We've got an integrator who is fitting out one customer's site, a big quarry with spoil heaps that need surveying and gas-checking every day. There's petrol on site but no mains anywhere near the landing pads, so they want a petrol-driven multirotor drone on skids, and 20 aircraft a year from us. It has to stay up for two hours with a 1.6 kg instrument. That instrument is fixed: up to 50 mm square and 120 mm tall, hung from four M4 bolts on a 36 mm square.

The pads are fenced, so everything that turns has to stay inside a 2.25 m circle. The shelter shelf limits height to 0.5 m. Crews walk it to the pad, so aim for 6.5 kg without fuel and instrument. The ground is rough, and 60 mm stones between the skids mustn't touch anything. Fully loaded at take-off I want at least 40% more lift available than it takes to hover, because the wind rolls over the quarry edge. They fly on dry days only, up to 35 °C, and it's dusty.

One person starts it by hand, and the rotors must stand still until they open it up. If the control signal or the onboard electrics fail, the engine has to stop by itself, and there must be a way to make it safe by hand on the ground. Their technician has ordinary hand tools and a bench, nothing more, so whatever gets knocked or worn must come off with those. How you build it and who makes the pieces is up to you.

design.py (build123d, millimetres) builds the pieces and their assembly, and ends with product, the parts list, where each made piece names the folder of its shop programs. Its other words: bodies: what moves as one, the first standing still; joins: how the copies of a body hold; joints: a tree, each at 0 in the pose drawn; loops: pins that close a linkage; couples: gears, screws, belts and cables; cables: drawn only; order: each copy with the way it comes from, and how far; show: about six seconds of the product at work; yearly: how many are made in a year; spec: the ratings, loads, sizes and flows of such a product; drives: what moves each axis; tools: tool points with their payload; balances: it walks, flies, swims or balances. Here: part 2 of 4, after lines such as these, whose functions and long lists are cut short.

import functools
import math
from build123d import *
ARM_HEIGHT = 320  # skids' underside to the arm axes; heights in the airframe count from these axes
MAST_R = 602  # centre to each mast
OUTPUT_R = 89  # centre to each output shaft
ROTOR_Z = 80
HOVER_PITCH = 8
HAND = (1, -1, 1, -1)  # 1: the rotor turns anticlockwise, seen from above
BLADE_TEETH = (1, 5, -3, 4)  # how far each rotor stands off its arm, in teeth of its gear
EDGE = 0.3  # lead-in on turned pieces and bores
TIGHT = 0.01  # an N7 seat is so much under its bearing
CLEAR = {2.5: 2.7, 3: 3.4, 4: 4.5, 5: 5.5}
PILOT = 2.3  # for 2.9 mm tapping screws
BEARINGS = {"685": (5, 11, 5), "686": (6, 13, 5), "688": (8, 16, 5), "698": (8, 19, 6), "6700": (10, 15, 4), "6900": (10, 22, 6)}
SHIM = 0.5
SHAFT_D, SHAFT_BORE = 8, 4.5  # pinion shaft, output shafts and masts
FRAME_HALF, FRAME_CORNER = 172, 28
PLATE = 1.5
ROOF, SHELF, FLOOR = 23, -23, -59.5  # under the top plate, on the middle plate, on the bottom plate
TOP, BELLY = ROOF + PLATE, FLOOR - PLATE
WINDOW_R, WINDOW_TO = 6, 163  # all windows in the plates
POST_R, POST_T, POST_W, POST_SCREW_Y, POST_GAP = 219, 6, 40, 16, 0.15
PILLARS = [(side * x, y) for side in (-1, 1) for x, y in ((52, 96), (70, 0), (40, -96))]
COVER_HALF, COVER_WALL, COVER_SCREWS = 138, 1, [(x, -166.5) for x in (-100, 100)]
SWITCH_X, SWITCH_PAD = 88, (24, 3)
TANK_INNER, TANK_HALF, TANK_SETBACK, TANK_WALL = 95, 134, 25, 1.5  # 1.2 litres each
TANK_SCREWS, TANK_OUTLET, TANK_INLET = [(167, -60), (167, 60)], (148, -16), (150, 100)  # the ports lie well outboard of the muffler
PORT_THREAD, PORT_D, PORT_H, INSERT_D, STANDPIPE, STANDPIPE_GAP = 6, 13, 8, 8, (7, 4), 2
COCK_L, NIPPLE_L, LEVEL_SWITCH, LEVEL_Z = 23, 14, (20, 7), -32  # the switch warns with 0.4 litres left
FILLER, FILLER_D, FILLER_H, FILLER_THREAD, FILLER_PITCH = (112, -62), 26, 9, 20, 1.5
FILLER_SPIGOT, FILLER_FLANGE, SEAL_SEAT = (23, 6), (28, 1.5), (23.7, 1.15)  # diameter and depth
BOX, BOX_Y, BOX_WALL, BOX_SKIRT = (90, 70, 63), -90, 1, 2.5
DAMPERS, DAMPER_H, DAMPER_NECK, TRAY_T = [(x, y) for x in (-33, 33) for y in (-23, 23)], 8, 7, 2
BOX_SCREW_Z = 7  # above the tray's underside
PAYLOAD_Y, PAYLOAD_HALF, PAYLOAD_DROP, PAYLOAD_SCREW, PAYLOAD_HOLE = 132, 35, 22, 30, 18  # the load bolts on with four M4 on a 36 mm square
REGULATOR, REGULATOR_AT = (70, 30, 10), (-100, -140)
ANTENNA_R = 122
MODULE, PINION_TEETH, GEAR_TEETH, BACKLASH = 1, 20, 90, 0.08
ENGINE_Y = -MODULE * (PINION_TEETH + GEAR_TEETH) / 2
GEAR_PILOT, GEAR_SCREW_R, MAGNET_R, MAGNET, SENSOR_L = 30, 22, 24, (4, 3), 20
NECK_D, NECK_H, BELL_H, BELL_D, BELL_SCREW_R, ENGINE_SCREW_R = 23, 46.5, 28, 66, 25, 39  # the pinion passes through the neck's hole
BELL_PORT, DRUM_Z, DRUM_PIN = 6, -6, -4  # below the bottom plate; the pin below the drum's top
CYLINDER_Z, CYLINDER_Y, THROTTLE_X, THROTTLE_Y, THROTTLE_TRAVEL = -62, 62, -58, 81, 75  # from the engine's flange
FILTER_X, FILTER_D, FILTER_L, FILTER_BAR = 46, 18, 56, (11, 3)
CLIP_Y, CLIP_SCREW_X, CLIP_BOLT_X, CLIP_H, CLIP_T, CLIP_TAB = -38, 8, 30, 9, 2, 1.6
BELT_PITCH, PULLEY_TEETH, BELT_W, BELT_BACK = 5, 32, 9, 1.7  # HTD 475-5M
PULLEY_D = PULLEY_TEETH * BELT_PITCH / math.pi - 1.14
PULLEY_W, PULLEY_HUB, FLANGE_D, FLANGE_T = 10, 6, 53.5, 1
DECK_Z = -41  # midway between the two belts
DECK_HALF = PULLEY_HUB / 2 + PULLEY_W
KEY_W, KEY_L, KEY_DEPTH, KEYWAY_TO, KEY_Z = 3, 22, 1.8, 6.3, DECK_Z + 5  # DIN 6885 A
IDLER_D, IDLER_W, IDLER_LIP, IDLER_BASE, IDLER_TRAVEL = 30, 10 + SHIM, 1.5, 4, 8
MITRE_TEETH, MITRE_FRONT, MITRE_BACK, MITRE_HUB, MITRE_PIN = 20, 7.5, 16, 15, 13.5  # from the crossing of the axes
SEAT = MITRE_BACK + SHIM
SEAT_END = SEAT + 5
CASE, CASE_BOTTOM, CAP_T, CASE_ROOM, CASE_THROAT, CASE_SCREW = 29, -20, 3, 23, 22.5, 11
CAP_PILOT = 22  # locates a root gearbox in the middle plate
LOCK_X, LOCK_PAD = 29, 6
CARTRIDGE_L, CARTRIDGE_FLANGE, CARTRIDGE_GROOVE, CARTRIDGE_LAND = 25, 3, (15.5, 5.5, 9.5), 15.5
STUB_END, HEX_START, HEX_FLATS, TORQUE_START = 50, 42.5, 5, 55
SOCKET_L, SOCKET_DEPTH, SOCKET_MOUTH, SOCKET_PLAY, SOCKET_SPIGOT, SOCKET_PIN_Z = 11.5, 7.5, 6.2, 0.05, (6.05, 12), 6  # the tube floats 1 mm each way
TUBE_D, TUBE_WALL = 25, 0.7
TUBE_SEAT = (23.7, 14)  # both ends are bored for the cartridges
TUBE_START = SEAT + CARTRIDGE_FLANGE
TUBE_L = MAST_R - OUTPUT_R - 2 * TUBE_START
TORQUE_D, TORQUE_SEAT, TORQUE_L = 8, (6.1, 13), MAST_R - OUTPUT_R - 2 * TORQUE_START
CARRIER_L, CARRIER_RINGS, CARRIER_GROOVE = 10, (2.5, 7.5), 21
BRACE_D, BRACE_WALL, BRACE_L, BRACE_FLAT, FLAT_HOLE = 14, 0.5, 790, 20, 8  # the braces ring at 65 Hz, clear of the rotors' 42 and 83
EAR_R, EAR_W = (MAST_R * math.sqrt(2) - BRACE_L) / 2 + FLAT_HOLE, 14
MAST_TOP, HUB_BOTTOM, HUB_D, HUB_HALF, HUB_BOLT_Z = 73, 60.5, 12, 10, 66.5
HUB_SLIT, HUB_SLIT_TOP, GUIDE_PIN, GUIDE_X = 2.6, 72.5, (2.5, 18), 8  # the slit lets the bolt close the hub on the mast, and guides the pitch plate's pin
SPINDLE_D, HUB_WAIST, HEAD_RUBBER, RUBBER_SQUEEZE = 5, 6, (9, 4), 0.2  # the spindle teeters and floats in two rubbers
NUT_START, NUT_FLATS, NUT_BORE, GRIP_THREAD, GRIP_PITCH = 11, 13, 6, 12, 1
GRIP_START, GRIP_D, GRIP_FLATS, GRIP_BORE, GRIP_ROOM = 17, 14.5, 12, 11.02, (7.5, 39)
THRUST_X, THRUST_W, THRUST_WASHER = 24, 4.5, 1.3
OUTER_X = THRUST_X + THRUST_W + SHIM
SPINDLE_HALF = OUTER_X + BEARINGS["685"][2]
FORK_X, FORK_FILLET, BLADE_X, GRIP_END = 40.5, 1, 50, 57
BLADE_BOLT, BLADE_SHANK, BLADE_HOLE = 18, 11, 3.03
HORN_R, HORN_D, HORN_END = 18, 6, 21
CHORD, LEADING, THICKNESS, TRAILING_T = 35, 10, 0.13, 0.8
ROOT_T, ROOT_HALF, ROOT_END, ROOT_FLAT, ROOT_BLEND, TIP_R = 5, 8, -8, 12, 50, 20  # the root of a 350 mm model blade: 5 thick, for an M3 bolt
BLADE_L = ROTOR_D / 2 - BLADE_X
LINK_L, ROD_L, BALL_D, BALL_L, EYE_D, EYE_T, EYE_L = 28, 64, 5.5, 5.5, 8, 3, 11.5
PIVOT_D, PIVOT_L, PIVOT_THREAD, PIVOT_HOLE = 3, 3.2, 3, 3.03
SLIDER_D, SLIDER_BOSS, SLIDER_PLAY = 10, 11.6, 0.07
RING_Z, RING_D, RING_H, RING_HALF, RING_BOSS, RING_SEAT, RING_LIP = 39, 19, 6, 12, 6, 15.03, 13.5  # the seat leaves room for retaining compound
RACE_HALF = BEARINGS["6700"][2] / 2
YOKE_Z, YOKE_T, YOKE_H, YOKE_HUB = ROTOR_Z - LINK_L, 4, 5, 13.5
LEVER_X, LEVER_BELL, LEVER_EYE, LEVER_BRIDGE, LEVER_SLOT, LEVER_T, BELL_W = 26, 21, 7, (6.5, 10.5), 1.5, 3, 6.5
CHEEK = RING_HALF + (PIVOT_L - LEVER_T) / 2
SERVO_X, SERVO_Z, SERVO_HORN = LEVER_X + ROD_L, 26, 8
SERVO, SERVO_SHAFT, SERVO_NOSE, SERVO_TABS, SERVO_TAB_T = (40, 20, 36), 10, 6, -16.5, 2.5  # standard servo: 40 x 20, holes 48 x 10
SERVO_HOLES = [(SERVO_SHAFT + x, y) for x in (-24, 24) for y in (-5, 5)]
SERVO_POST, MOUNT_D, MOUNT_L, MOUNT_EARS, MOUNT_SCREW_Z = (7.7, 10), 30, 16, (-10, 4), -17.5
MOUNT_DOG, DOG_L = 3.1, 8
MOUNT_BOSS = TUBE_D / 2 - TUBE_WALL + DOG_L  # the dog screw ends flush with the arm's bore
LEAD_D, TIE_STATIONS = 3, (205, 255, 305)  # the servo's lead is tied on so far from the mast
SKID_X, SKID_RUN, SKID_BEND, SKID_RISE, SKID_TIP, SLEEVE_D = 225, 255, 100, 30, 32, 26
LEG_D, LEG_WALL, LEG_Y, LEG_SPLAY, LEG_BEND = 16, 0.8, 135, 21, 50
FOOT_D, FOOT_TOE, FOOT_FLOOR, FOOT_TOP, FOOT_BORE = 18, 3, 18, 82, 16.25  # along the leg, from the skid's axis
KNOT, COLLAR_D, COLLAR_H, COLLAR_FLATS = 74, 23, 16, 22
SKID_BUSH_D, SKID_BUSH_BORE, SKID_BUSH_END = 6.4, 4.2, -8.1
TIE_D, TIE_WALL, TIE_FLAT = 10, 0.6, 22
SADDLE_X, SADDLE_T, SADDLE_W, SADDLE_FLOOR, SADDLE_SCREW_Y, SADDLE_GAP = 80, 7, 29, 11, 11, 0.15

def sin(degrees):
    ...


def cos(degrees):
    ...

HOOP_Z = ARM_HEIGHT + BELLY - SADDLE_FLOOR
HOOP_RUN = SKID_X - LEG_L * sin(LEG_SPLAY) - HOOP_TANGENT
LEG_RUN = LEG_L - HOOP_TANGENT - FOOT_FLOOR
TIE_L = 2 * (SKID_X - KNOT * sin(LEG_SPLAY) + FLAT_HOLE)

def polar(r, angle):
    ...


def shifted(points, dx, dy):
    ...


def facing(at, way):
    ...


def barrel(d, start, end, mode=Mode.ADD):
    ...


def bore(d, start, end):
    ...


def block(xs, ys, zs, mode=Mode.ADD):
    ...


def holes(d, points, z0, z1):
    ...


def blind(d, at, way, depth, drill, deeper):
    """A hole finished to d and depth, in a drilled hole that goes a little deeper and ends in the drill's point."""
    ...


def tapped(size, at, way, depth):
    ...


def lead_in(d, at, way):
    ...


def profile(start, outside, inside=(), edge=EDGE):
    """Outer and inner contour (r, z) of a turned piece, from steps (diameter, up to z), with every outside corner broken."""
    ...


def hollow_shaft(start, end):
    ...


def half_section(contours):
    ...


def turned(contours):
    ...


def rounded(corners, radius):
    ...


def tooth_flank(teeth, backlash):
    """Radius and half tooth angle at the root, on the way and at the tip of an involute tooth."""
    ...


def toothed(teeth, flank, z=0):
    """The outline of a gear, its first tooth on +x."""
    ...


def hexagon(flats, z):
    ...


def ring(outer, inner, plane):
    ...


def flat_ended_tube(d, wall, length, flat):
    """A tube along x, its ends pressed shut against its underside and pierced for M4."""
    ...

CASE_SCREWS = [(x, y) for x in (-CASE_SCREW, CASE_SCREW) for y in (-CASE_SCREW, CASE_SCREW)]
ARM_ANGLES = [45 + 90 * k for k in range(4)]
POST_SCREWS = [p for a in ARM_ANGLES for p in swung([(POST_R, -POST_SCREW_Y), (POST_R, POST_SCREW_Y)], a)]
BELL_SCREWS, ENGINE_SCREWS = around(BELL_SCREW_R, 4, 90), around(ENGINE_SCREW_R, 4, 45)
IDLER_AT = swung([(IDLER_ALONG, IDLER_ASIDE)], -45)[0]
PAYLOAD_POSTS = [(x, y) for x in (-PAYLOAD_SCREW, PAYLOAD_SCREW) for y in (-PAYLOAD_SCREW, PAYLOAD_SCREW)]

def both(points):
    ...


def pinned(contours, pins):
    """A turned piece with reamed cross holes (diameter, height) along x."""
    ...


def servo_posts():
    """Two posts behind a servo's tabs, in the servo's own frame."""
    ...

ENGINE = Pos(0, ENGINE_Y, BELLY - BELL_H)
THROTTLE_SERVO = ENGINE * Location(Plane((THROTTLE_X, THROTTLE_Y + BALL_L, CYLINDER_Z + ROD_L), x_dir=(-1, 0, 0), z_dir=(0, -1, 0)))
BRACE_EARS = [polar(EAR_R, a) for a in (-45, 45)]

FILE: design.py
def gear_cap(bearing, ears):
    (_, seat, wide), under = BEARINGS[bearing], CASE_BOTTOM - CAP_T
    with BuildPart() as cap:
        with BuildSketch(Plane.XY.offset(under)) as flange:
            RectangleRounded(CASE, CASE, CASE / 2 - CASE_SCREW)
            for at in ears:
                SlotCenterPoint(Vector(at) / 2, at, EAR_W)
            if ears:
                fillet([v for v in flange.vertices() if abs(max(v.X, abs(v.Y)) - CASE / 2) < 1e-6 and min(v.X, abs(v.Y)) > 0], 3.5)
        extrude(amount=CAP_T)
        barrel(CASE_ROOM - 0.04, (0, 0, CASE_BOTTOM), (0, 0, -SEAT))
        chamfer(cap.edges().group_by(Axis.Z)[-1], EDGE)
        if not ears:
            barrel(CAP_PILOT - 0.03, (0, 0, under), (0, 0, under - PLATE))
            chamfer(cap.edges().group_by(Axis.Z)[0], EDGE)
        holes(seat - TIGHT, [(0, 0)], -SEAT - wide, -SEAT)
        holes(seat - 2, [(0, 0)], under - PLATE, -SEAT)
        lead_in(seat, (0, 0, -SEAT), (0, 0, -1))
        holes(CLEAR[3], CASE_SCREWS, under, CASE_BOTTOM)
        holes(CLEAR[4], ears, under, CASE_BOTTOM)
    return cap.part


def make_root_cap():
    return gear_cap("698", [])


def make_tip_cap():
    return gear_cap("688", BRACE_EARS)


OUTPUT_SHAFT, OUTPUT_SHAFT_PINS = hollow_shaft(DECK_Z - DECK_HALF - FLANGE_T, SEAT_END), [(2, MITRE_PIN), (3, DECK_Z)]
STUB_SHAFT = profile(MITRE_FRONT, [(6, STUB_END)])
MAST, MAST_PINS = hollow_shaft(-SEAT_END, MAST_TOP), [(2, MITRE_PIN), (2, -MITRE_PIN), (3.1, HUB_BOLT_Z)]
GEAR_SPACER = profile(-SEAT, [(10, MITRE_FRONT)], [(SHAFT_D + 0.1, MITRE_FRONT)], 0.2)
CARTRIDGE_D = TUBE_SEAT[0] - 0.03  # the case's clamp closes the tube on it
CARTRIDGE = profile(0, [(TUBE_D - 0.03, CARTRIDGE_FLANGE), (CARTRIDGE_D, CARTRIDGE_GROOVE[1]), CARTRIDGE_GROOVE[::2], (CARTRIDGE_D, CARTRIDGE_LAND), (CARTRIDGE_GROOVE[0], CARTRIDGE_L)],
                    [(13 - TIGHT, 5), (11.5, CARTRIDGE_L - 5), (13 - TIGHT, CARTRIDGE_L)])
DRIVE_SOCKET = profile(-SOCKET_L, [(TORQUE_D - 0.2, 0), SOCKET_SPIGOT], [(2.5, SOCKET_SPIGOT[1])])  # the steady bearing passes over it
SHAFT_CARRIER = profile(0, [step for z in CARRIER_RINGS for step in ((23.2, z - 1), (CARRIER_GROOVE, z + 1))] + [(23.2, CARRIER_L)], [(16 - TIGHT, CARRIER_L / 2 + 2.5), (14, CARRIER_L)], 0.2)


def make_output_shaft():
    return pinned(OUTPUT_SHAFT, OUTPUT_SHAFT_PINS)


def make_stub_shaft():
    with BuildPart() as stub:
        revolve(half_section(STUB_SHAFT), Axis.Z)
        with BuildSketch(Plane.XY.offset(HEX_START)):
            Circle(HEX_FLATS)
            RegularPolygon(HEX_FLATS / 2, 6, major_radius=False, mode=Mode.SUBTRACT)
        extrude(amount=STUB_END - HEX_START, mode=Mode.SUBTRACT)
        bore(2, (-10, 0, MITRE_PIN), (10, 0, MITRE_PIN))
    return stub.part


def make_drive_socket():  # bonded and pinned into the torque tube
    with BuildPart() as socket:
        revolve(half_section(DRIVE_SOCKET), Axis.Z)
        blind(HEX_FLATS + SOCKET_PLAY / 2, (0, 0, -SOCKET_L), (0, 0, 1), SOCKET_DEPTH, HEX_FLATS, 1.5)
        extrude(hexagon(HEX_FLATS + SOCKET_PLAY, -SOCKET_L), SOCKET_DEPTH, mode=Mode.SUBTRACT)
        with Locations((0, 0, -SOCKET_L)):
            Cone(SOCKET_MOUTH / 2, 0, SOCKET_MOUTH / 2, align=(Align.CENTER, Align.CENTER, Align.MIN), mode=Mode.SUBTRACT)
        bore(2, (-TORQUE_D, 0, SOCKET_PIN_Z), (TORQUE_D, 0, SOCKET_PIN_Z))
    return socket.part


def make_mast():
    return pinned(MAST, MAST_PINS)


def make_output_spacer():
    return turned(GEAR_SPACER)


def make_mast_spacer():
    return turned(GEAR_SPACER)


def make_cartridge():
    with BuildPart() as cartridge:
        revolve(half_section(CARTRIDGE), Axis.Z)
        bore(3, (0, 0, LOCK_X - SEAT), (0, TUBE_D / 2, LOCK_X - SEAT))
    return cartridge.part


def make_shaft_carrier():
    return turned(SHAFT_CARRIER)


LOCK_HOLES = [(CLEAR[3], 1, LOCK_X - TUBE_START), (CLEAR[3], -1, TUBE_L - LOCK_X + TUBE_START), (MOUNT_DOG, -1, TUBE_L - SERVO_X - SERVO_SHAFT + TUBE_START)]


def make_arm_tube():
    with BuildPart() as tube:
        extrude(ring(TUBE_D, TUBE_D - 2 * TUBE_WALL, Plane.XY), TUBE_L)
        for zs in ((0, TUBE_SEAT[1]), (TUBE_L - TUBE_SEAT[1], TUBE_L)):
            holes(TUBE_SEAT[0], [(0, 0)], *zs)
        for d, side, z in LOCK_HOLES:
            bore(d, (0, 0, z), (0, side * TUBE_D, z))
    return tube.part


TORQUE_PINS = [(2, SOCKET_PIN_Z), (2, TORQUE_L - SOCKET_PIN_Z)]


def make_torque_tube():
    with BuildPart() as tube:
        extrude(ring(TORQUE_D, 6, Plane.XY), TORQUE_L)
        for zs in ((0, TORQUE_SEAT[1]), (TORQUE_L - TORQUE_SEAT[1], TORQUE_L)):
            holes(TORQUE_SEAT[0], [(0, 0)], *zs)
        for d, z in TORQUE_PINS:
            bore(d, (-TORQUE_D, 0, z), (TORQUE_D, 0, z))
    return tube.part


def make_brace():
    return flat_ended_tube(BRACE_D, BRACE_WALL, BRACE_L, BRACE_FLAT)


# ================================================================ rotor head
SPINDLE = profile(-SPINDLE_HALF, [(SPINDLE_D, SPINDLE_HALF)], edge=0.2)
SLIDER = profile(RING_Z - RACE_HALF - 1.5, [(SLIDER_BOSS, RING_Z - RACE_HALF), (SLIDER_D, YOKE_Z + YOKE_H / 2)], [(SHAFT_D + SLIDER_PLAY, YOKE_Z + YOKE_H / 2)], 0.2)
NUT_RELIEF = (GRIP_THREAD - 1.5 * GRIP_PITCH, GRIP_START, GRIP_START + 1.5 * GRIP_PITCH)
NUT_RECESS = (9, NUT_START + 5.3)  # clears the bearing's inner ring
GRIP_NUT = profile(NUT_START, [(GRIP_D, GRIP_START), NUT_RELIEF[::2], (GRIP_THREAD, THRUST_X)], [(11 - TIGHT, NUT_START + 5), NUT_RECESS, (NUT_BORE, THRUST_X)])
RUBBER_X = NUT_START - SHIM + RUBBER_SQUEEZE - HEAD_RUBBER[1]
RUBBER_SEAT = HEAD_RUBBER[0] - 2 * RUBBER_SQUEEZE


def make_rotor_hub():
    with BuildPart() as hub:
        block((-HUB_HALF, HUB_HALF), (-HUB_D / 2, HUB_D / 2), (HUB_BOTTOM, ROTOR_Z))
        barrel(HUB_D, (-HUB_HALF, 0, ROTOR_Z), (HUB_HALF, 0, ROTOR_Z))
        bore(HUB_WAIST, (-HUB_HALF, 0, ROTOR_Z), (HUB_HALF, 0, ROTOR_Z))
        for side in (-1, 1):
            bore(RUBBER_SEAT, (side * RUBBER_X, 0, ROTOR_Z), (side * HUB_HALF, 0, ROTOR_Z))
            lead_in(RUBBER_SEAT, (side * HUB_HALF, 0, ROTOR_Z), (-side, 0, 0))
        blind(SHAFT_D + 0.02, (0, 0, HUB_BOTTOM), (0, 0, 1), MAST_TOP + 0.5 - HUB_BOTTOM, SHAFT_D - 0.2, 0.5)
        lead_in(SHAFT_D, (0, 0, HUB_BOTTOM), (0, 0, 1))
        with BuildSketch(Plane.YZ.offset(HUB_HALF)):
            SlotCenterPoint((0, HUB_BOTTOM), (0, HUB_SLIT_TOP), HUB_SLIT)
        extrude(amount=SHAFT_D / 2 - 0.5 - HUB_HALF, mode=Mode.SUBTRACT)
        bore(3.1, (0, -HUB_D, HUB_BOLT_Z), (0, HUB_D, HUB_BOLT_Z))
    return hub.part


def make_spindle():
    with BuildPart() as spindle:
        revolve(half_section(SPINDLE), Axis.Z)
        for side in (-1, 1):
            tapped(3, (0, 0, side * SPINDLE_HALF), (0, 0, -side), 8.5)
    return spindle.part


def make_grip_nut():
    """It holds the inner bearing, and its end takes the blade's pull to the thrust bearing."""
    with BuildPart() as gland:
        revolve(half_section(GRIP_NUT), Axis.Z)
        for side in (-1, 1):
            block((side * NUT_FLATS / 2, side * GRIP_D), (-GRIP_D, GRIP_D), (NUT_START, GRIP_START), Mode.SUBTRACT)
    return gland.part


HORN_START = YOKE_T / 2 + BALL_L
GRIP_TAPPED, GRIP_FLOOR = THRUST_X + 1.5 * GRIP_PITCH, SPINDLE_HALF + 0.5  # the outer bearing floats in the bore


def make_grip():
    with BuildPart() as grip:
        barrel(GRIP_D, (GRIP_START, 0, 0), (GRIP_END, 0, 0))
        lean = math.degrees(math.acos((GRIP_D - HORN_D) / 2 / HORN_R))
        with BuildSketch(Plane.YZ.offset(GRIP_START)):
            Polygon(polar(GRIP_D / 2, -lean), *shifted([polar(HORN_D / 2, -lean), polar(HORN_D / 2, lean)], HORN_R, 0), polar(GRIP_D / 2, lean), align=None)
        extrude(amount=HORN_END - GRIP_START)
        barrel(HORN_D, (HORN_START, HORN_R, 0), (HORN_END, HORN_R, 0))
        for d, x in ((GRIP_THREAD, GRIP_TAPPED), (GRIP_BORE, GRIP_FLOOR), GRIP_ROOM):
            bore(d, (GRIP_START, 0, 0), (x, 0, 0))
        lead_in(GRIP_THREAD, (GRIP_START, 0, 0), (1, 0, 0))
        with BuildSketch(Plane.XZ):
            with Locations((FORK_X, 0)):
                RectangleRounded(GRIP_END, ROOT_T, FORK_FILLET, align=(Align.MIN, Align.CENTER))
            with Locations(*[(FORK_X, side * (GRIP_FLATS + ROOT_T) / 2) for side in (-1, 1)]):
                RectangleRounded(GRIP_END, ROOT_T, FORK_FILLET, align=(Align.MIN, Align.CENTER))
        extrude(amount=GRIP_D, both=True, mode=Mode.SUBTRACT)
        holes(BLADE_HOLE, [(BLADE_X, 0)], -GRIP_D, GRIP_D)
        tapped(2.5, (HORN_START, HORN_R, 0), (1, 0, 0), 6.5)
    return grip.part


def make_slider():
    return turned(SLIDER)


def make_pitch_plate():
    with BuildPart() as yoke:
        with BuildSketch(Plane.XY.offset(YOKE_Z - YOKE_H / 2)) as plan:
            Circle(YOKE_HUB / 2)
            Rectangle(YOKE_T, 2 * HORN_R + HORN_D)
            SlotCenterPoint((GUIDE_X / 2, 0), (GUIDE_X, 0), GUIDE_PIN[0] + 3)
            fillet([v for v in plan.vertices() if abs(math.hypot(v.X, v.Y) - YOKE_HUB / 2) < 1e-6], 2.1)
        extrude(amount=YOKE_H)
        barrel(SLIDER_BOSS, (0, 0, RING_Z + RACE_HALF), (0, 0, YOKE_Z))
        holes(SLIDER_D - 0.03, [(0, 0)], RING_Z, ROTOR_Z)
        holes(GUIDE_PIN[0] - 0.02, [(GUIDE_X, 0)], RING_Z, ROTOR_Z)
        lead_in(SLIDER_D, (0, 0, RING_Z + RACE_HALF), (0, 0, 1))
        for y in (-HORN_R, HORN_R):
            bore(2.5, (-YOKE_T, y, YOKE_Z), (YOKE_T, y, YOKE_Z))
    return yoke.part


def make_pitch_ring():
    low = RING_Z - RING_H / 2
    with BuildPart() as collar:
        with BuildSketch(Plane.XY.offset(low)) as plan:
            Circle(RING_D / 2)
            Rectangle(RING_BOSS, 2 * RING_HALF)
            fillet([v for v in plan.vertices() if abs(abs(v.X) - RING_BOSS / 2) < 1e-6 and abs(v.Y) < RING_D / 2], 2.2)
        extrude(amount=RING_H)
        holes(RING_SEAT, [(0, 0)], low, RING_Z + RACE_HALF)
        holes(RING_LIP, [(0, 0)], low, low + RING_H)
        lead_in(RING_SEAT, (0, 0, low), (0, 0, 1))
        bore(2.5, (0, -RING_HALF, RING_Z), (0, RING_HALF, RING_Z))
    return collar.part


def make_pitch_lever():
    """A fork that pivots on y; its slots take the ring's pivots, its bell arm the pushrod."""
    outer, tip = CHEEK + LEVER_T, -LEVER_X - LEVER_SLOT / 2 - LEVER_EYE / 2
    with BuildPart() as lever:
        with BuildSketch(Plane.XZ):
            with Locations((tip, 0)):
                SlotOverall(LEVER_BRIDGE[1] - tip, LEVER_EYE, align=(Align.MIN, Align.CENTER))
            Rectangle(LEVER_BRIDGE[1], LEVER_EYE, align=(Align.MIN, Align.CENTER))
            with Locations((-LEVER_X, 0)):
                SlotCenterToCenter(LEVER_SLOT, PIVOT_HOLE, mode=Mode.SUBTRACT)
        extrude(amount=outer, both=True)
        with BuildSketch(Plane.XZ.offset(-outer)) as bell:
            SlotCenterPoint((0, -LEVER_BELL / 2), (0, -LEVER_BELL), BELL_W)
            Rectangle(2 * LEVER_BRIDGE[1], LEVER_EYE)
            fillet([v for v in bell.vertices() if abs(v.X) < BELL_W and abs(v.Y + LEVER_EYE / 2) < 1e-6], 5.2)
        extrude(amount=LEVER_T)
        with BuildSketch():
            with Locations((LEVER_BRIDGE[0], 0)):
                RectangleRounded(3 * LEVER_X, 2 * CHEEK, 1.6, align=(Align.MAX, Align.CENTER))
        extrude(amount=LEVER_EYE, both=True, mode=Mode.SUBTRACT)
        bore(PIVOT_HOLE, (0, -outer, 0), (0, outer, 0))
        bore(2.5, (0, CHEEK, -LEVER_BELL), (0, outer, -LEVER_BELL))
    return lever.part


def make_servo_mount():
    """In the servo's frame: the arm runs along x below it, at +y."""
    y, z = SERVO_Z, -CHEEK - LEVER_T
    reach, xs = SERVO[0] / 2 + 0.3 + SERVO_POST[0], (SERVO_SHAFT - MOUNT_L / 2, SERVO_SHAFT + MOUNT_L / 2)
    with BuildPart() as mount:
        servo_posts()
        block((SERVO_SHAFT - reach, SERVO_SHAFT + reach), (SERVO[1] / 2 + 0.3, y - 9), (SERVO_TABS - SERVO_POST[1], z + 4))
        barrel(MOUNT_D, (xs[0], y, z), (xs[1], y, z))
        block((SERVO_SHAFT - 4, SERVO_SHAFT + 4), (y, y - MOUNT_SCREW_Z + 3.5), (z + MOUNT_EARS[0], z + MOUNT_EARS[1]))
        barrel(7, (SERVO_SHAFT, y, z), (SERVO_SHAFT, y, z + MOUNT_BOSS))  # its screw reaches into a hole in the arm
        holes(PILOT, [(SERVO_SHAFT, y)], z, z + MOUNT_BOSS)
        bore(TUBE_D, (SERVO_SHAFT - reach, y, z), (SERVO_SHAFT + reach, y, z))
        block(xs, (y, y + MOUNT_D), (z - 0.75, z + 0.75), Mode.SUBTRACT)
        screw = Vector(SERVO_SHAFT, y - MOUNT_SCREW_Z, z)
        bore(CLEAR[3], screw, screw + Vector(0, 0, MOUNT_EARS[1]))
        bore(PILOT, screw, screw + Vector(0, 0, MOUNT_EARS[0]))
    return mount.part


# ================================================================ landing gear
def bent_path(plane, run, radius, angle, tip):
    """A straight middle of twice run, with a bend and a straight tip at each end."""
    a, b = Vector(run + radius * sin(abs(angle)), math.copysign(radius * (1 - cos(angle)), angle)), Vector(polar(tip, angle))
    flip = lambda p: Vector(-p.X, p.Y)
    with BuildLine() as path:
        Line(flip(a + b), flip(a))
        TangentArc(flip(a), (-run, 0), tangent=-flip(b))
        Line((-run, 0), (run, 0))
        TangentArc((run, 0), a, tangent=(1, 0))
        Line(a, a + b)
    return plane * path.wire()


def swept_tube(path, outer, inner):
    sweep(ring(outer, inner, Plane(path @ 0, z_dir=path % 0)), path)


HOOP_HOLES = [(side * (SKID_X - KNOT * sin(LEG_SPLAY)), SLEEVE_D / 2 + KNOT * cos(LEG_SPLAY) - HOOP_Z) for side in (-1, 1)]
UP_LEG = Vector(-sin(LEG_SPLAY), 0, cos(LEG_SPLAY))
SKID_PATH = bent_path(Plane.YZ, SKID_RUN, SKID_BEND, SKID_RISE, SKID_TIP)


def make_hoop():
    path = bent_path(Plane.XZ, HOOP_RUN, LEG_BEND, LEG_SPLAY - 90, LEG_RUN)
    with BuildPart() as hoop:
        swept_tube(path, LEG_D, LEG_D - 2 * LEG_WALL)
        for x, z in HOOP_HOLES:
            bore(CLEAR[4], (x, -LEG_D, z), (x, LEG_D, z))
    return hoop.part


def make_skid():
    with BuildPart() as skid:
        swept_tube(SKID_PATH, LEG_D, LEG_D - 2 * LEG_WALL)
        for y in (-LEG_Y, LEG_Y):
            bore(CLEAR[4], (0, y, 0), Vector(0, y, 0) + UP_LEG * LEG_D)
            bore(SKID_BUSH_D + 0.1, (0, y, 0), Vector(0, y, 0) - UP_LEG * LEG_D)
    return skid.part


def make_skid_bush():  # carries the foot's screw across the tube, to the wall that lies in the cope
    dome = LEG_D / 2 - LEG_WALL
    rim, mouth = ((d / 2, math.sqrt(dome**2 - d**2 / 4)) for d in (SKID_BUSH_D, SKID_BUSH_BORE))
    with BuildPart() as bush:
        with BuildSketch(Plane.XZ):
            with BuildLine():
                Polyline(mouth, (mouth[0], SKID_BUSH_END), (rim[0], SKID_BUSH_END), rim)
                RadiusArc(mouth, rim, dome)
            make_face()
        revolve(axis=Axis.Z)
    return bush.part


FOOT = profile(FOOT_TOE, [(FOOT_D, FOOT_TOP)], [(4, FOOT_FLOOR), (FOOT_BORE, FOOT_TOP)])


def make_foot():
    with BuildPart() as foot:
        revolve(half_section(FOOT), Axis.Z)
        bore(LEG_D, (0, -FOOT_D, 0), (0, FOOT_D, 0))
        bore(CLEAR[4], (0, -FOOT_D, KNOT), (0, FOOT_D, KNOT))
    return foot.part


def make_leg_collar():
    with BuildPart() as collar:
        Cylinder(COLLAR_D / 2, COLLAR_H)
        Box(10, COLLAR_FLATS, COLLAR_H)
        Box(COLLAR_D, COLLAR_FLATS, COLLAR_H, mode=Mode.INTERSECT)
        holes(FOOT_D + 0.3, [(0, 0)], -COLLAR_H, COLLAR_H)
        bore(CLEAR[4], (0, -COLLAR_FLATS, 0), (0, COLLAR_FLATS, 0))
    return collar.part


def make_cross_tie():
    return flat_ended_tube(TIE_D, TIE_WALL, TIE_L, TIE_FLAT)


def hoop_clamp(hole):
    with BuildPart() as half:
        block((-SADDLE_T / 2, SADDLE_T / 2), (-SADDLE_W / 2, SADDLE_W / 2), (SADDLE_GAP, SADDLE_FLOOR))
        bore(LEG_D, (-SADDLE_T, 0, 0), (SADDLE_T, 0, 0))
        holes(hole, [(0, -SADDLE_SCREW_Y), (0, SADDLE_SCREW_Y)], 0, SADDLE_FLOOR)
    return half.part


def make_hoop_pad():
    return hoop_clamp(CLEAR[3])


def make_hoop_saddle():
    return hoop_clamp(3)


# ================================================================ bought parts, drawn to their catalogue sizes
SOCKET_HEADS = {2.5: (4.5, 2), 3: (5.5, 2.5), 4: (7, 3), 5: (8.5, 4)}  # ISO 4762: head, key
BUTTON_HEADS = {3: (5.7, 1.65, 2), 4: (7.6, 2.2, 2.5)}  # ISO 7380: head, height, key
NUTS = {2.5: 5, 3: 5.5, 4: 7, 5: 8, 6: 10}  # across flats


def screw(d, length, head, key, tip=None):
    tip = tip or [(0.38 * d, -length), (d / 2, 0.12 * d - length)]
    top = head[-1][1]
    with BuildPart() as fastener:
        revolve(half_section(([*tip, (d / 2, 0), *head], [(0, -length), (0, top)])), Axis.Z)
        extrude(hexagon(key, top), -0.55 * top, mode=Mode.SUBTRACT)
    return fastener.part


def cap_screw(d, length):
    head, key = SOCKET_HEADS[d]
    return screw(d, length, [(head / 2, 0), (head / 2, 0.9 * d), (0.46 * head, d)], key)


def button_screw(d, length):
    head, high, key = BUTTON_HEADS[d]
    return screw(d, length, [(head / 2, 0), (head / 2, 0.15 * high), (0.44 * head, 0.5 * high), (0.23 * head, high)], key)


def tapping_screw(length):
    return screw(2.9, length, [(2.75, 0), (2.75, 1.4), (1.8, 2.4)], 2, [(0.3, -length), (1.45, 2.3 - length)])


def dog_screw():
    return screw(3, DOG_L, [(2.75, 0), (2.75, 1.4), (1.8, 2.4)], 2, [(1.4, -DOG_L), (1.5, 0.1 - DOG_L)])


def link_ball():
    with BuildPart() as ball:
        with Locations((0, 0, BALL_L / 2)):
            Sphere(BALL_D / 2)
            Cylinder(1.9, BALL_L)
        holes(2.55, [(0, 0)], 0, BALL_L)
    return ball.part


def ball_link(length):
    """Two eyes on x, on a turnbuckle with a left-hand and a right-hand thread."""
    with BuildPart() as link:
        barrel(2, (EYE_L, 0, 0), (length - EYE_L, 0, 0))
        with BuildSketch(Plane.YZ.offset(length / 2)):
            RegularPolygon(1.6, 6, major_radius=False)
        extrude(amount=1.25, both=True)
        for x, inward in ((0, 1), (length, -1)):
            barrel(4, (x + inward * (EYE_D / 2 - 0.7), 0, 0), (x + inward * EYE_L, 0, 0))
            with Locations((x, 0, 0)):
                Cylinder(EYE_D / 2, EYE_T, rotation=(0, 0, 90))
                Sphere(BALL_D / 2 + 0.01, mode=Mode.SUBTRACT)
    return link.part


def airfoil(x, swell):
    """A symmetric NACA section across the span at x, with a blunt trailing edge."""
    shares = [(1 - cos(180 * i / 14)) / 2 for i in range(15)]
    half = [5 * THICKNESS * CHORD * (0.2969 * math.sqrt(s) - 0.126 * s - 0.3516 * s**2 + 0.2843 * s**3 - 0.1036 * s**4) + s**2 * TRAILING_T / 2 for s in shares]
    upper, lower = ([(x, LEADING - CHORD * s, side * h * swell) for s, h in zip(shares, half)] for side in (1, -1))
    return Face(Wire([Edge.make_spline(upper[::-1]), Edge.make_spline(lower), Edge.make_line(lower[-1], upper[-1])]))


def rotor_blade():
    trailing = LEADING - CHORD
    with BuildPart() as blade:
        loft([airfoil(ROOT_END - 1, 2), airfoil(ROOT_FLAT - 2, 2), airfoil(ROOT_BLEND - 2, 1), airfoil(BLADE_L + 1, 1)], ruled=True)
        with BuildSketch(Plane.XY.offset(-ROOT_T / 2)) as plan:
            Polygon((ROOT_END, ROOT_HALF), (ROOT_END, -ROOT_HALF), (ROOT_FLAT, -ROOT_HALF), (ROOT_BLEND + 12, trailing - 1), (BLADE_L, trailing - 1),
                    (BLADE_L, LEADING + 1), (ROOT_BLEND, LEADING + 1), (ROOT_FLAT, ROOT_HALF), align=None)
            fillet(plan.vertices().group_by(Axis.X)[0], 7)
            fillet(plan.vertices().group_by(Axis.X)[-1].sort_by(Axis.Y)[0], TIP_R)
        extrude(amount=ROOT_T, mode=Mode.INTERSECT)
        holes(BLADE_HOLE, [(0, 0)], -ROOT_T, ROOT_T)
    return blade.part


def pivot_screw():
    with BuildPart() as pivot:
        revolve(half_section(profile(-PIVOT_THREAD, [(2.5, 0), (PIVOT_D, PIVOT_L), (5, PIVOT_L + 2)], edge=0)), Axis.Z)
        extrude(hexagon(2, PIVOT_L + 2), -1.3, mode=Mode.SUBTRACT)
    return pivot.part


def nut(d, high, collar=0):
    with BuildPart() as fastener:
        extrude(hexagon(NUTS[d], 0), high)
        if collar:
            barrel(0.94 * NUTS[d], (0, 0, high), (0, 0, high + collar))
        holes(d, [(0, 0)], 0, high + collar)
    return fastener.part


def washer(inner, outer, thick, edge=0):
    return turned(profile(0, [(outer, thick)], [(inner, thick)], edge))


def dowel(d, length):
    return turned(profile(0, [(d, length)], edge=d / 10))

def inner_ring(size):
    d, outer, wide = BEARINGS[size]
    return washer(d, d + 0.32 * (outer - d), wide, 0.15)


def outer_ring(size):
    d, outer, wide = BEARINGS[size]
    return washer(d + 0.32 * (outer - d) + 0.4, outer, wide, 0.2)


def o_ring(inner, cord):
    with BuildPart() as seal:
        Torus((inner + cord) / 2, cord / 2)
    return seal.part


def casing(size, corner=2):
    with BuildPart() as unit:
        Box(*size, align=(Align.CENTER, Align.CENTER, Align.MIN))
        fillet(unit.edges().filter_by(Axis.Z), corner)
    return unit.part


@functools.cache
def mitre_gear(shaft):
    """Apex at the origin, hub toward +z."""
    pitch = MODULE * MITRE_TEETH / 2
    cone = pitch * math.sqrt(2)
    slopes = [(r / math.sqrt(2) / (pitch - (r - cone) / math.sqrt(2)), a * math.sqrt(2)) for r, a in tooth_flank(MITRE_TEETH * math.sqrt(2), 0.14)]
    blank = [(6.1, MITRE_FRONT), (8.1, MITRE_FRONT - 2), (12.5, MITRE_FRONT - 2), (12.5, 2 * pitch - 12.5), (9, 2 * pitch - 9)]
    with BuildPart() as gear:
        loft([toothed(MITRE_TEETH, [(s * z, a) for s, a in slopes], z) for z in (5, 11.5)], ruled=True)
        revolve(half_section((blank, [(0, MITRE_FRONT), (0, blank[-1][1])])), Axis.Z, mode=Mode.INTERSECT)
        barrel(MITRE_HUB, (0, 0, blank[-1][1]), (0, 0, MITRE_BACK))
        holes(shaft, [(0, 0)], 0, MITRE_BACK)
        bore(2, (-10, 0, MITRE_PIN), (10, 0, MITRE_PIN))
    return gear.part


def belt():
    """Clockwise round the drive pulley, the idler and two output pulleys at -y."""
    def loop(r):
        wheels = [((0, 0), r), (IDLER_AT, r - PULLEY_D / 2 - BELT_BACK - IDLER_D / 2), (polar(OUTPUT_R, -45), r), (polar(OUTPUT_R, -135), r)]
        spans = list(zip(wheels, wheels[1:] + wheels[:1]))
        leaves = [math.degrees(math.atan2(b[1] - a[1], b[0] - a[0]) + math.acos((ra - rb) / math.dist(a, b))) for (a, ra), (b, rb) in spans]
        on = lambda wheel, angle: Vector(wheel[0]) + Vector(polar(wheel[1], angle))
        edges = []
        for i, (wheel, following) in enumerate(spans):
            wrap = (leaves[i] - leaves[i - 1] + 180) % 360 - 180
            edges += [Edge.make_three_point_arc(*(on(wheel, leaves[i] - share * wrap) for share in (1, 0.5, 0))), Edge.make_line(on(wheel, leaves[i]), on(following, leaves[i]))]
        return Wire(edges)
    with BuildPart() as band:
        extrude(Face(loop(PULLEY_D / 2 + BELT_BACK), [loop(PULLEY_D / 2)]), BELT_W / 2, both=True)
    return band.part


def parallel_key():
    with BuildPart() as key:
        with BuildSketch(Plane.YZ):
            SlotOverall(KEY_L, KEY_W, rotation=90)
        extrude(amount=KEY_W)
    return key.part


def spring_pin(d, length):
    return turned(profile(0, [(d + 0.04, length)], [(0.3 * d, length)], d / 10))


def hex_spacer(length):
    with BuildPart() as spacer:
        extrude(hexagon(5.5, 0), length)
        for z in (0, length - 8):
            holes(3, [(0, 0)], z, z + 8)
    return spacer.part


def p_clip():
    """Round the filter on z; its tab lies on the bracket at +y and reaches toward -x."""
    r, reach = FILTER_D / 2 + CLIP_T, FILTER_X - CLIP_BOLT_X
    with BuildPart() as clip:
        Cylinder(r, CLIP_H)
        block((-reach - CLIP_H / 2, 0), (r - CLIP_TAB, r), (-CLIP_H / 2, CLIP_H / 2))
        holes(FILTER_D, [(0, 0)], -CLIP_H, CLIP_H)
        bore(4.3, (-reach, r - CLIP_TAB, 0), (-reach, r, 0))
    return clip.part


def cable_tie():
    """Round the arm on z and the lead that lies on it at +x."""
    def girth(more):
        big, small, lead = TUBE_D / 2 + more, LEAD_D / 2 + 0.2 + more, (TUBE_D + LEAD_D) / 2
        lean = math.degrees(math.acos((big - small) / lead))
        a, b = [polar(big, s * lean) for s in (1, -1)], shifted([polar(small, s * lean) for s in (1, -1)], lead, 0)
        return Wire([Edge.make_three_point_arc(a[0], (-big, 0), a[1]), Edge.make_line(a[1], b[1]), Edge.make_three_point_arc(b[1], (lead + small, 0), b[0]), Edge.make_line(b[0], a[0])])
    with BuildPart() as tie:
        extrude(Face(girth(1), [girth(0)]), 1.25, both=True)
        block((-TUBE_D / 2 - 4, -TUBE_D / 2 - 0.5), (-2, 2), (-2.2, 2.2))
    return tie.part


def edging(window, xs=None, ys=None):
    """A rubber channel round a window, or on its edge within xs and ys, for a plate that stands on z = 0."""
    edge = rounded(window, WINDOW_R).outer_wire()
    outer, inner = edge.offset_2d(2.5), edge.offset_2d(-1)
    with BuildPart() as strip:
        extrude(Pos(0, 0, -1) * Face(outer, [inner]), PLATE + 2, dir=(0, 0, 1))
        extrude(Face(outer, [edge]), PLATE, dir=(0, 0, 1), mode=Mode.SUBTRACT)
        if xs:
            block(xs, ys, (-2, PLATE + 2), Mode.INTERSECT)
    return strip.part


def servo_case():
    with BuildPart() as case:
        block((SERVO_SHAFT - SERVO[0] / 2, SERVO_SHAFT + SERVO[0] / 2), (-SERVO[1] / 2, SERVO[1] / 2), (-SERVO_NOSE - SERVO[2], -SERVO_NOSE))
        fillet(case.edges().filter_by(Axis.Z), 1.5)
        block((SERVO_SHAFT - 27, SERVO_SHAFT + 27), (-9, 9), (SERVO_TABS, SERVO_TABS + SERVO_TAB_T))
        barrel(13, (0, 0, -SERVO_NOSE), (0, 0, 1.5 - SERVO_NOSE))
        holes(CLEAR[3], SERVO_HOLES, SERVO_TABS, SERVO_TABS + SERVO_TAB_T)
        holes(6.06, [(0, 0)], -14, 0)
    return case.part


def crank_arm(shaft, depth):
    """A spindle with a short arm toward +y, tapped for a pivot screw."""
    with BuildPart() as arm:
        with BuildSketch():
            Circle(4.5)
            SlotCenterPoint((0, SERVO_HORN / 2), (0, SERVO_HORN), 6)
        extrude(amount=-LEVER_T)
        barrel(shaft, (0, 0, -depth), (0, 0, -LEVER_T))
        holes(2.5, [(0, SERVO_HORN)], -LEVER_T, 0)
    return arm.part


def engine():
    """Crankcase and finned cylinder; the crank stands on z, the mounting face at z = 0."""
    with BuildPart() as core:
        revolve(half_section(profile(-100, [(72, -32), (60, -10), (90, 0)], [(12.06, -2), (BELL_D + 0.05, 0)], 1)), Axis.Z)
        barrel(44, (0, 25, CYLINDER_Z), (0, 112, CYLINDER_Z))
        for y in range(44, 112, 7):
            block((-32, 32), (y, y + 2), (CYLINDER_Z - 28, CYLINDER_Z + 28))
        for side in (-1, 1):
            block((0, side * 34), (CYLINDER_Y - 15, CYLINDER_Y + 15), (CYLINDER_Z - 15, CYLINDER_Z + 15))
        barrel(14, (0, 112, CYLINDER_Z), (0, 120, CYLINDER_Z))
        block((-14, 14), (CLIP_Y, -25), (CYLINDER_Z - 12, CYLINDER_Z + 4))
        holes(5, ENGINE_SCREWS, -10, 0)
        for x in (-CLIP_SCREW_X, CLIP_SCREW_X):
            bore(3, (x, CLIP_Y, CYLINDER_Z - CLIP_H / 2), (x, CLIP_Y + 8, CYLINDER_Z - CLIP_H / 2))
    return core.part


def crankshaft():
    return turned(profile(-98, [(12, 2), (54, 11)]))


def clutch_drum():
    return pinned(profile(-21, [(57, -7.5), (15, -SHIM), (10, 0)], [(54, -9), (8, 0)]), [(3, DRUM_PIN)])


def fan_shroud():
    with BuildPart() as shroud:
        with BuildSketch(Plane.XY.offset(-32)) as plan:
            Circle(56)
            RectangleRounded(76, 116, 12, align=(Align.CENTER, Align.MIN))
        extrude(amount=30)
        fillet(shroud.edges().group_by(Axis.Z)[-1], 5)
        holes(90, [(0, 0)], -10, 0)
        holes(60, [(0, 0)], -32, -10)
        for angle in range(150, 391, 20):  # air inlets
            bore(9, (*polar(46, angle), -32), (*polar(46, angle), -22))
    return shroud.part


def recoil_starter():
    with BuildPart() as starter:
        revolve(half_section(([(38, -138), (48, -128), (48, -106), (36, -100)], [(0, -138), (0, -100)])), Axis.Z)
        barrel(12, (-40, 0, -120), (-60, 0, -120))
        barrel(14, (-62, -24, -120), (-62, 24, -120))  # pull handle
    return starter.part


def plug_cap():
    with BuildPart() as cap:
        barrel(18, (0, 120, CYLINDER_Z), (0, 146, CYLINDER_Z))
        barrel(11, (0, 138, CYLINDER_Z), (0, 138, CYLINDER_Z + 22))
    return cap.part


def carburettor():
    with BuildPart() as body:
        block((-34, -72), (CYLINDER_Y - 15, CYLINDER_Y + 15), (CYLINDER_Z - 15, CYLINDER_Z + 15))
        fillet(body.edges().filter_by(Axis.X), 3)
        barrel(5, (-60, CYLINDER_Y, CYLINDER_Z - 15), (-60, CYLINDER_Y, CYLINDER_Z - 24))  # fuel inlet
        bore(5.06, (THROTTLE_X, CYLINDER_Y - 11, CYLINDER_Z), (THROTTLE_X, THROTTLE_Y, CYLINDER_Z))
    return body.part


def air_filter():
    with BuildPart() as cover:
        barrel(52, (-72, CYLINDER_Y, CYLINDER_Z), (-98, CYLINDER_Y, CYLINDER_Z))
        fillet(cover.edges().group_by(Axis.X)[0], 8)
    return cover.part


def muffler():
    x, y = 76, CYLINDER_Y - 8
    with BuildPart() as can:
        barrel(76, (x, y, CYLINDER_Z - 62), (x, y, CYLINDER_Z + 16))
        fillet(can.edges().filter_by(GeomType.CIRCLE), 12)
        barrel(80, (x, y, CYLINDER_Z - 49), (x, y, CYLINDER_Z - 46))
        barrel(24, (34, CYLINDER_Y, CYLINDER_Z - 2), (x, CYLINDER_Y, CYLINDER_Z - 2))
        barrel(16, (x, y, CYLINDER_Z - 34), (x, y + 62, CYLINDER_Z - 34))
        bore(14, (x, y + 30, CYLINDER_Z - 34), (x, y + 62, CYLINDER_Z - 34))
    return can.part


def fuel_filter():
    return turned(profile(-FILTER_L - 8, [(5, -FILTER_L), (FILTER_D, 0), (5, 8)], [(3, 8)], 1))


def port_fitting(body, length):
    """Its thread points to -z; a hexagon seats on the tank's port, and a barb follows."""
    with BuildPart() as fitting:
        revolve(half_section(profile(-PORT_THREAD, [(PORT_THREAD, body), (4.2, length - 4), (5, length)])), Axis.Z)
        extrude(hexagon(10, 0), body)
        holes(2.5, [(0, 0)], -PORT_THREAD, length)
    return fitting.part


def fuel_cock():
    body = port_fitting(14, COCK_L)
    with BuildPart() as cock:
        add(body)
        barrel(7, (3, 0, 7), (9, 0, 7))
        block((9, 11), (-2, 2), (3, 21))  # its lever, open
    return cock.part


def damper():
    return turned(profile(-PLATE - 1.5, [(9, -PLATE), (DAMPER_NECK, 0), (12, DAMPER_H), (DAMPER_NECK, DAMPER_H + TRAY_T), (9, DAMPER_H + TRAY_T + 1.5)], [(4, DAMPER_H + TRAY_T + 1.5)], 0))


def antenna():
    with BuildPart() as stub:
        revolve(half_section(([(2.5, -6), (2.5, 0), (10, 0), (10, 34), (8, 41), (4, 44)], [(0, -6), (0, 44)])), Axis.Z)
    return stub.part


def hall_sensor():
    return turned(profile(-SENSOR_L, [(5, 0), (8, 5)], edge=0))


def toggle_switch():
    with BuildPart() as switch:
        block((-6.5, 6.5), (-6.3, 6.3), (-10, 0))
        block((-5, 5), (-0.4, 0.4), (-15, -10))
        barrel(6, (0, 0, 0), (0, 0, 8))
        barrel(3, (0, 0, 7), (0, 1.2, 18))
    return switch.part


def skid_sleeve():
    with BuildPart() as sleeve:
        swept_tube(SKID_PATH, SLEEVE_D, LEG_D)
        for y in (-LEG_Y, LEG_Y):
            bore(FOOT_D + 1, (0, y, 0), Vector(0, y, 0) + UP_LEG * SLEEVE_D)
            bore(9, (0, y, 0), Vector(0, y, 0) - UP_LEG * SLEEVE_D)
    return sleeve.part


def skid_plug():
    inner = LEG_D / 2 - LEG_WALL + 0.04
    return turned(([(inner - 0.5, -10), (inner, -9), (inner, 0), (12, 0), (11, 3), (7, 5)], [(0, -10), (0, 5)]))


# ================================================================ the pitch linkage
def slider_rise(pitch):
    return HORN_R * sin(pitch) + LINK_L - math.sqrt(LINK_L**2 - (HORN_R * (1 - cos(pitch))) ** 2)


def lever_angle(pitch):
    return math.degrees(math.atan2(slider_rise(pitch), LEVER_X))


def bell_tip(pitch):
    return Vector(LEVER_X - LEVER_BELL * sin(lever_angle(pitch)), 0, RING_Z - LEVER_BELL * cos(lever_angle(pitch)))


def servo_angle(pitch):
    gap = bell_tip(pitch) - Vector(SERVO_X, 0, SERVO_Z)
    opening = math.acos((gap.length**2 + SERVO_HORN**2 - ROD_L**2) / (2 * gap.length * SERVO_HORN))
    return math.degrees(math.atan2(-gap.X, -gap.Z) - opening)


# ================================================================ where every copy stands
FLIP, TO_X, TO_Y = Rot(180, 0, 0), Rot(0, 90, 0), Rot(-90, 0, 0)
X, Y, Z = Vector(1, 0, 0), Vector(0, 1, 0), Vector(0, 0, 1)
DECK = Pos(0, 0, ARM_HEIGHT)
HALVES = [DECK, DECK * Rot(0, 0, 180)]
ARMS = [DECK * Rot(0, 0, a) for a in ARM_ANGLES]
ROOTS = [arm * Pos(OUTPUT_R, 0, 0) for arm in ARMS]
TIPS = [arm * Pos(MAST_R, 0, 0) * Rot(0, 0, 180) for arm in ARMS]
ENDS = [end for pair in zip(ROOTS, TIPS) for end in pair]
STUBS = [end * TO_X * Rot(0, 0, (-1) ** i * 180 / MITRE_TEETH) for i, end in enumerate(ENDS)]
PULLEYS = [root * Pos(0, 0, DECK_Z) * (FLIP if k < 2 else Pos()) for k, root in enumerate(ROOTS)]
DRIVE_SOCKETS = [stub * Pos(0, 0, TORQUE_START) for stub in STUBS]
CARRIERS = [root * Pos((MAST_R - OUTPUT_R - CARRIER_L) / 2, 0, 0) * TO_X for root in ROOTS]
POSTS = [arm * Pos(POST_R, 0, 0) for arm in ARMS]
HEADS = [tip * Rot(0, 0, teeth * 360 / MITRE_TEETH) for tip, teeth in zip(TIPS, BLADE_TEETH)]
MASTS = [head * Rot(0, 0, 90) for head in HEADS]  # the cross holes lie square to the blades, where their flapping bends the mast least
MAST_GEARS = [mast if hand > 0 else mast * FLIP for mast, hand in zip(MASTS, HAND)]  # a gear under the arm axis reverses that rotor
RISE = slider_rise(HOVER_PITCH)
SLIDERS, RINGS = ([frame * Pos(0, 0, RISE) for frame in frames] for frames in (HEADS, TIPS))
SIDES = [(head * Rot(0, 0, a), hand) for head, hand in zip(HEADS, HAND) for a in (0, 180)]
GRIPS = [side * Pos(0, 0, ROTOR_Z) * Rot(HOVER_PITCH if hand > 0 else 180 - HOVER_PITCH, 0, 0) for side, hand in SIDES]
SPINDLE_ENDS = [side * Pos(0, 0, ROTOR_Z) * TO_X for side, _ in SIDES]
BLADES = [grip * Pos(BLADE_X, 0, 0) for grip in GRIPS]
BLADE_BOLTS = [blade * (Pos() if hand > 0 else FLIP) for blade, (_, hand) in zip(BLADES, SIDES)]
LINK_FEET = [side * Pos(YOKE_T / 2, hand * HORN_R, YOKE_Z + RISE) for side, hand in SIDES]
LEVERS = [tip * Pos(LEVER_X, 0, RING_Z) * Rot(0, lever_angle(HOVER_PITCH), 0) for tip in TIPS]
SERVOS = [tip * Pos(SERVO_X, CHEEK + LEVER_T, SERVO_Z) * TO_Y for tip in TIPS] + [DECK * THROTTLE_SERVO]
HORNS = [servo * Rot(0, 0, servo_angle(HOVER_PITCH)) for servo in SERVOS[:4]] + [SERVOS[4] * Rot(0, 0, -90)]
MOTOR = DECK * ENGINE
FILTER_PAD = MOTOR * Pos(0, CLIP_Y, CYLINDER_Z - CLIP_H / 2) * Rot(90, 0, 0)
BUTTERFLY = MOTOR * Location(Plane((THROTTLE_X, THROTTLE_Y, CYLINDER_Z), x_dir=Z, z_dir=Y)) * Rot(0, 0, 180)
HORN_PIVOTS = [horn * Pos(0, SERVO_HORN, 0) for horn in HORNS]
ROD_PIVOTS = [lever * Pos(0, CHEEK + LEVER_T, -LEVER_BELL) * TO_Y for lever in LEVERS] + [BUTTERFLY * Pos(0, SERVO_HORN, 0)]
GRIP_PIVOTS = [grip * facing((HORN_START, HORN_R, 0), -X) for grip in GRIPS]
PLATE_PIVOTS = [foot * TO_X for foot in LINK_FEET]
BELL, PINION = DECK * Pos(0, ENGINE_Y, BELLY), DECK * Pos(0, ENGINE_Y, 0)
BLOCKS = [DECK * Pos(0, 0, SHELF) * Rot(0, 180, 0), DECK * Pos(0, 0, ROOF)]
SHAFT_ENDS = [DECK * Pos(0, 0, DECK_Z - DECK_HALF) * FLIP, DECK * Pos(0, 0, ROOF)]
IDLERS = [HALVES[0] * Pos(*IDLER_AT, SHELF - PLATE) * FLIP, HALVES[1] * Pos(*IDLER_AT, FLOOR)]
OUTLETS, INLETS = ([half * Pos(*at, FLOOR - PORT_H) * FLIP for half in HALVES] for at in (TANK_OUTLET, TANK_INLET))
PAYLOAD = DECK * Pos(0, PAYLOAD_Y, BELLY - PAYLOAD_DROP - PLATE)
TRAY = DECK * Pos(0, BOX_Y, TOP + DAMPER_H)
SWITCHES = [half * Pos(SWITCH_X, SWITCH_PAD[1] - FRAME_HALF, 0) * Rot(90, 0, 0) for half in HALVES]
SKIDS = [Rot(0, 0, a) * Pos(SKID_X, 0, SLEEVE_D / 2) for a in (0, 180)]
LEGS = [skid * Pos(0, y, 0) * Rot(0, -LEG_SPLAY, 0) * Rot(0, 0, 180 * (y < 0)) for skid in SKIDS for y in (-LEG_Y, LEG_Y)]
TIE_Z = SLEEVE_D / 2 + KNOT * cos(LEG_SPLAY)


def way(frame, direction=Z):
    return (frame * Pos(direction)).position - frame.position


def across(frames, places):
    return [frame * place for frame in frames for place in places]


def above(points, z):
    return [Pos(x, y, z) for x, y in points]


def below(points, z):
    return [Pos(x, y, z) * FLIP for x, y in points]


def cross_pin(z, length):
    return Pos(-length / 2, 0, z) * TO_X


def strung(pivot, other):
    """A link on the ball of one pivot, reaching to another."""
    axis, run = way(pivot), other.position - pivot.position
    return Location(Plane(pivot.position + axis * BALL_L / 2, x_dir=run - axis * run.dot(axis), z_dir=axis))


BALLS = {"Plate": PLATE_PIVOTS, "Grip": GRIP_PIVOTS, "Horn": HORN_PIVOTS, "Rod": ROD_PIVOTS}
SEATS = [Pos(0, 0, SEAT), FLIP * Pos(0, 0, SEAT)]
TURNING = {  # each ball bearing: its size and its places
    "Main bearing": ("6900", across(BLOCKS, [Pos(0, 0, -6)])),
    "Clutch bearing": ("688", across([BELL], [Pos(0, 0, DRUM_Z), Pos(0, 0, NECK_H - 5)])),
    "Idler bearing": ("688", across(IDLERS, [Pos(0, 0, IDLER_BASE), Pos(0, 0, IDLER_BASE + 5 + SHIM)])),
    "Output bearing": ("688", across(ROOTS, SEATS[:1])),
    "Pulley bearing": ("698", across(ROOTS, SEATS[1:])),
    "Stub bearing": ("686", across(STUBS, [Pos(0, 0, SEAT), Pos(0, 0, SEAT + CARTRIDGE_L - 5)])),
    "Steady bearing": ("688", across(CARRIERS, [Pos(0, 0, CARRIER_L / 2 - 2.5)])),
    "Mast bearing": ("688", across(TIPS, SEATS)),
    "Slider bearing": ("6700", across(RINGS, [Pos(0, 0, RING_Z - RACE_HALF)])),
    "Grip bearing": ("685", across(SPINDLE_ENDS, [Pos(0, 0, NUT_START), Pos(0, 0, OUTER_X)])),
}
PLACES = {
    **{f"{name} {side}": places for name, (_, places) in TURNING.items() for side in ("inner", "outer")},
    # centre frame
    "Bottom plate": [DECK * Pos(0, 0, BELLY)], "Middle plate": [DECK * Pos(0, 0, SHELF - PLATE)], "Top plate": [DECK * Pos(0, 0, ROOF)],
    "Corner post": POSTS, "Post cap": POSTS, "Bay cover": HALVES, "Tank": HALVES, "Filler neck": across(HALVES, above([FILLER], ROOF)),
    "Filler cap": across(HALVES, above([FILLER], ROOF + FILLER_H)), "Filler seal": across(HALVES, above([FILLER], ROOF + FILLER_H - SEAL_SEAT[1] / 2)),
    "Pillar": across([DECK], above(PILLARS, FLOOR)),
    "Pillar screw": across([DECK], below(PILLARS, BELLY) + above(PILLARS, SHELF)),
    "Post screw": across([DECK], below(POST_SCREWS, BELLY)), "Arm clamp screw": across([DECK], above(POST_SCREWS, TOP)),
    "Cover screw": across([DECK], below(both(COVER_SCREWS), BELLY) + above(both(COVER_SCREWS), TOP)),
    "Tank screw": across([DECK], below(both(TANK_SCREWS), BELLY)),
    "Port insert": across([port for pair in zip(OUTLETS, INLETS) for port in pair], [FLIP]),
    "Fuel cock": OUTLETS, "Vent valve": INLETS[:1], "Hose nipple": INLETS[1:], "Level switch": [DECK * Pos(-TANK_INNER, 0, LEVEL_Z) * TO_X],
    "Payload plate": [PAYLOAD], "Payload post": across([PAYLOAD], above(PAYLOAD_POSTS, PLATE)),
    "Payload screw": across([PAYLOAD], above(PAYLOAD_POSTS, PAYLOAD_DROP + 2 * PLATE) + below(PAYLOAD_POSTS, 0)),
    # electrics
    "Damper": across([DECK], above(shifted(DAMPERS, 0, BOX_Y), TOP)), "Avionics tray": [TRAY], "Avionics hood": [TRAY * Pos(0, 0, BOX_SKIRT - DAMPER_H)],
    "Hood screw": [TRAY * facing((side * BOX[0] / 2, 0, BOX_SCREW_Z), X * side) for side in (-1, 1)],
    "Autopilot": [TRAY * Pos(0, 0, TRAY_T)], "Receiver": [TRAY * Pos(0, 0, TRAY_T + 16)],
    "Regulator": [DECK * Pos(*REGULATOR_AT, TOP)],
    "Antenna": [ARMS[0] * Pos(ANTENNA_R, 0, TOP)], "Hall sensor": [DECK * Pos(0, MAGNET_R, TOP)],
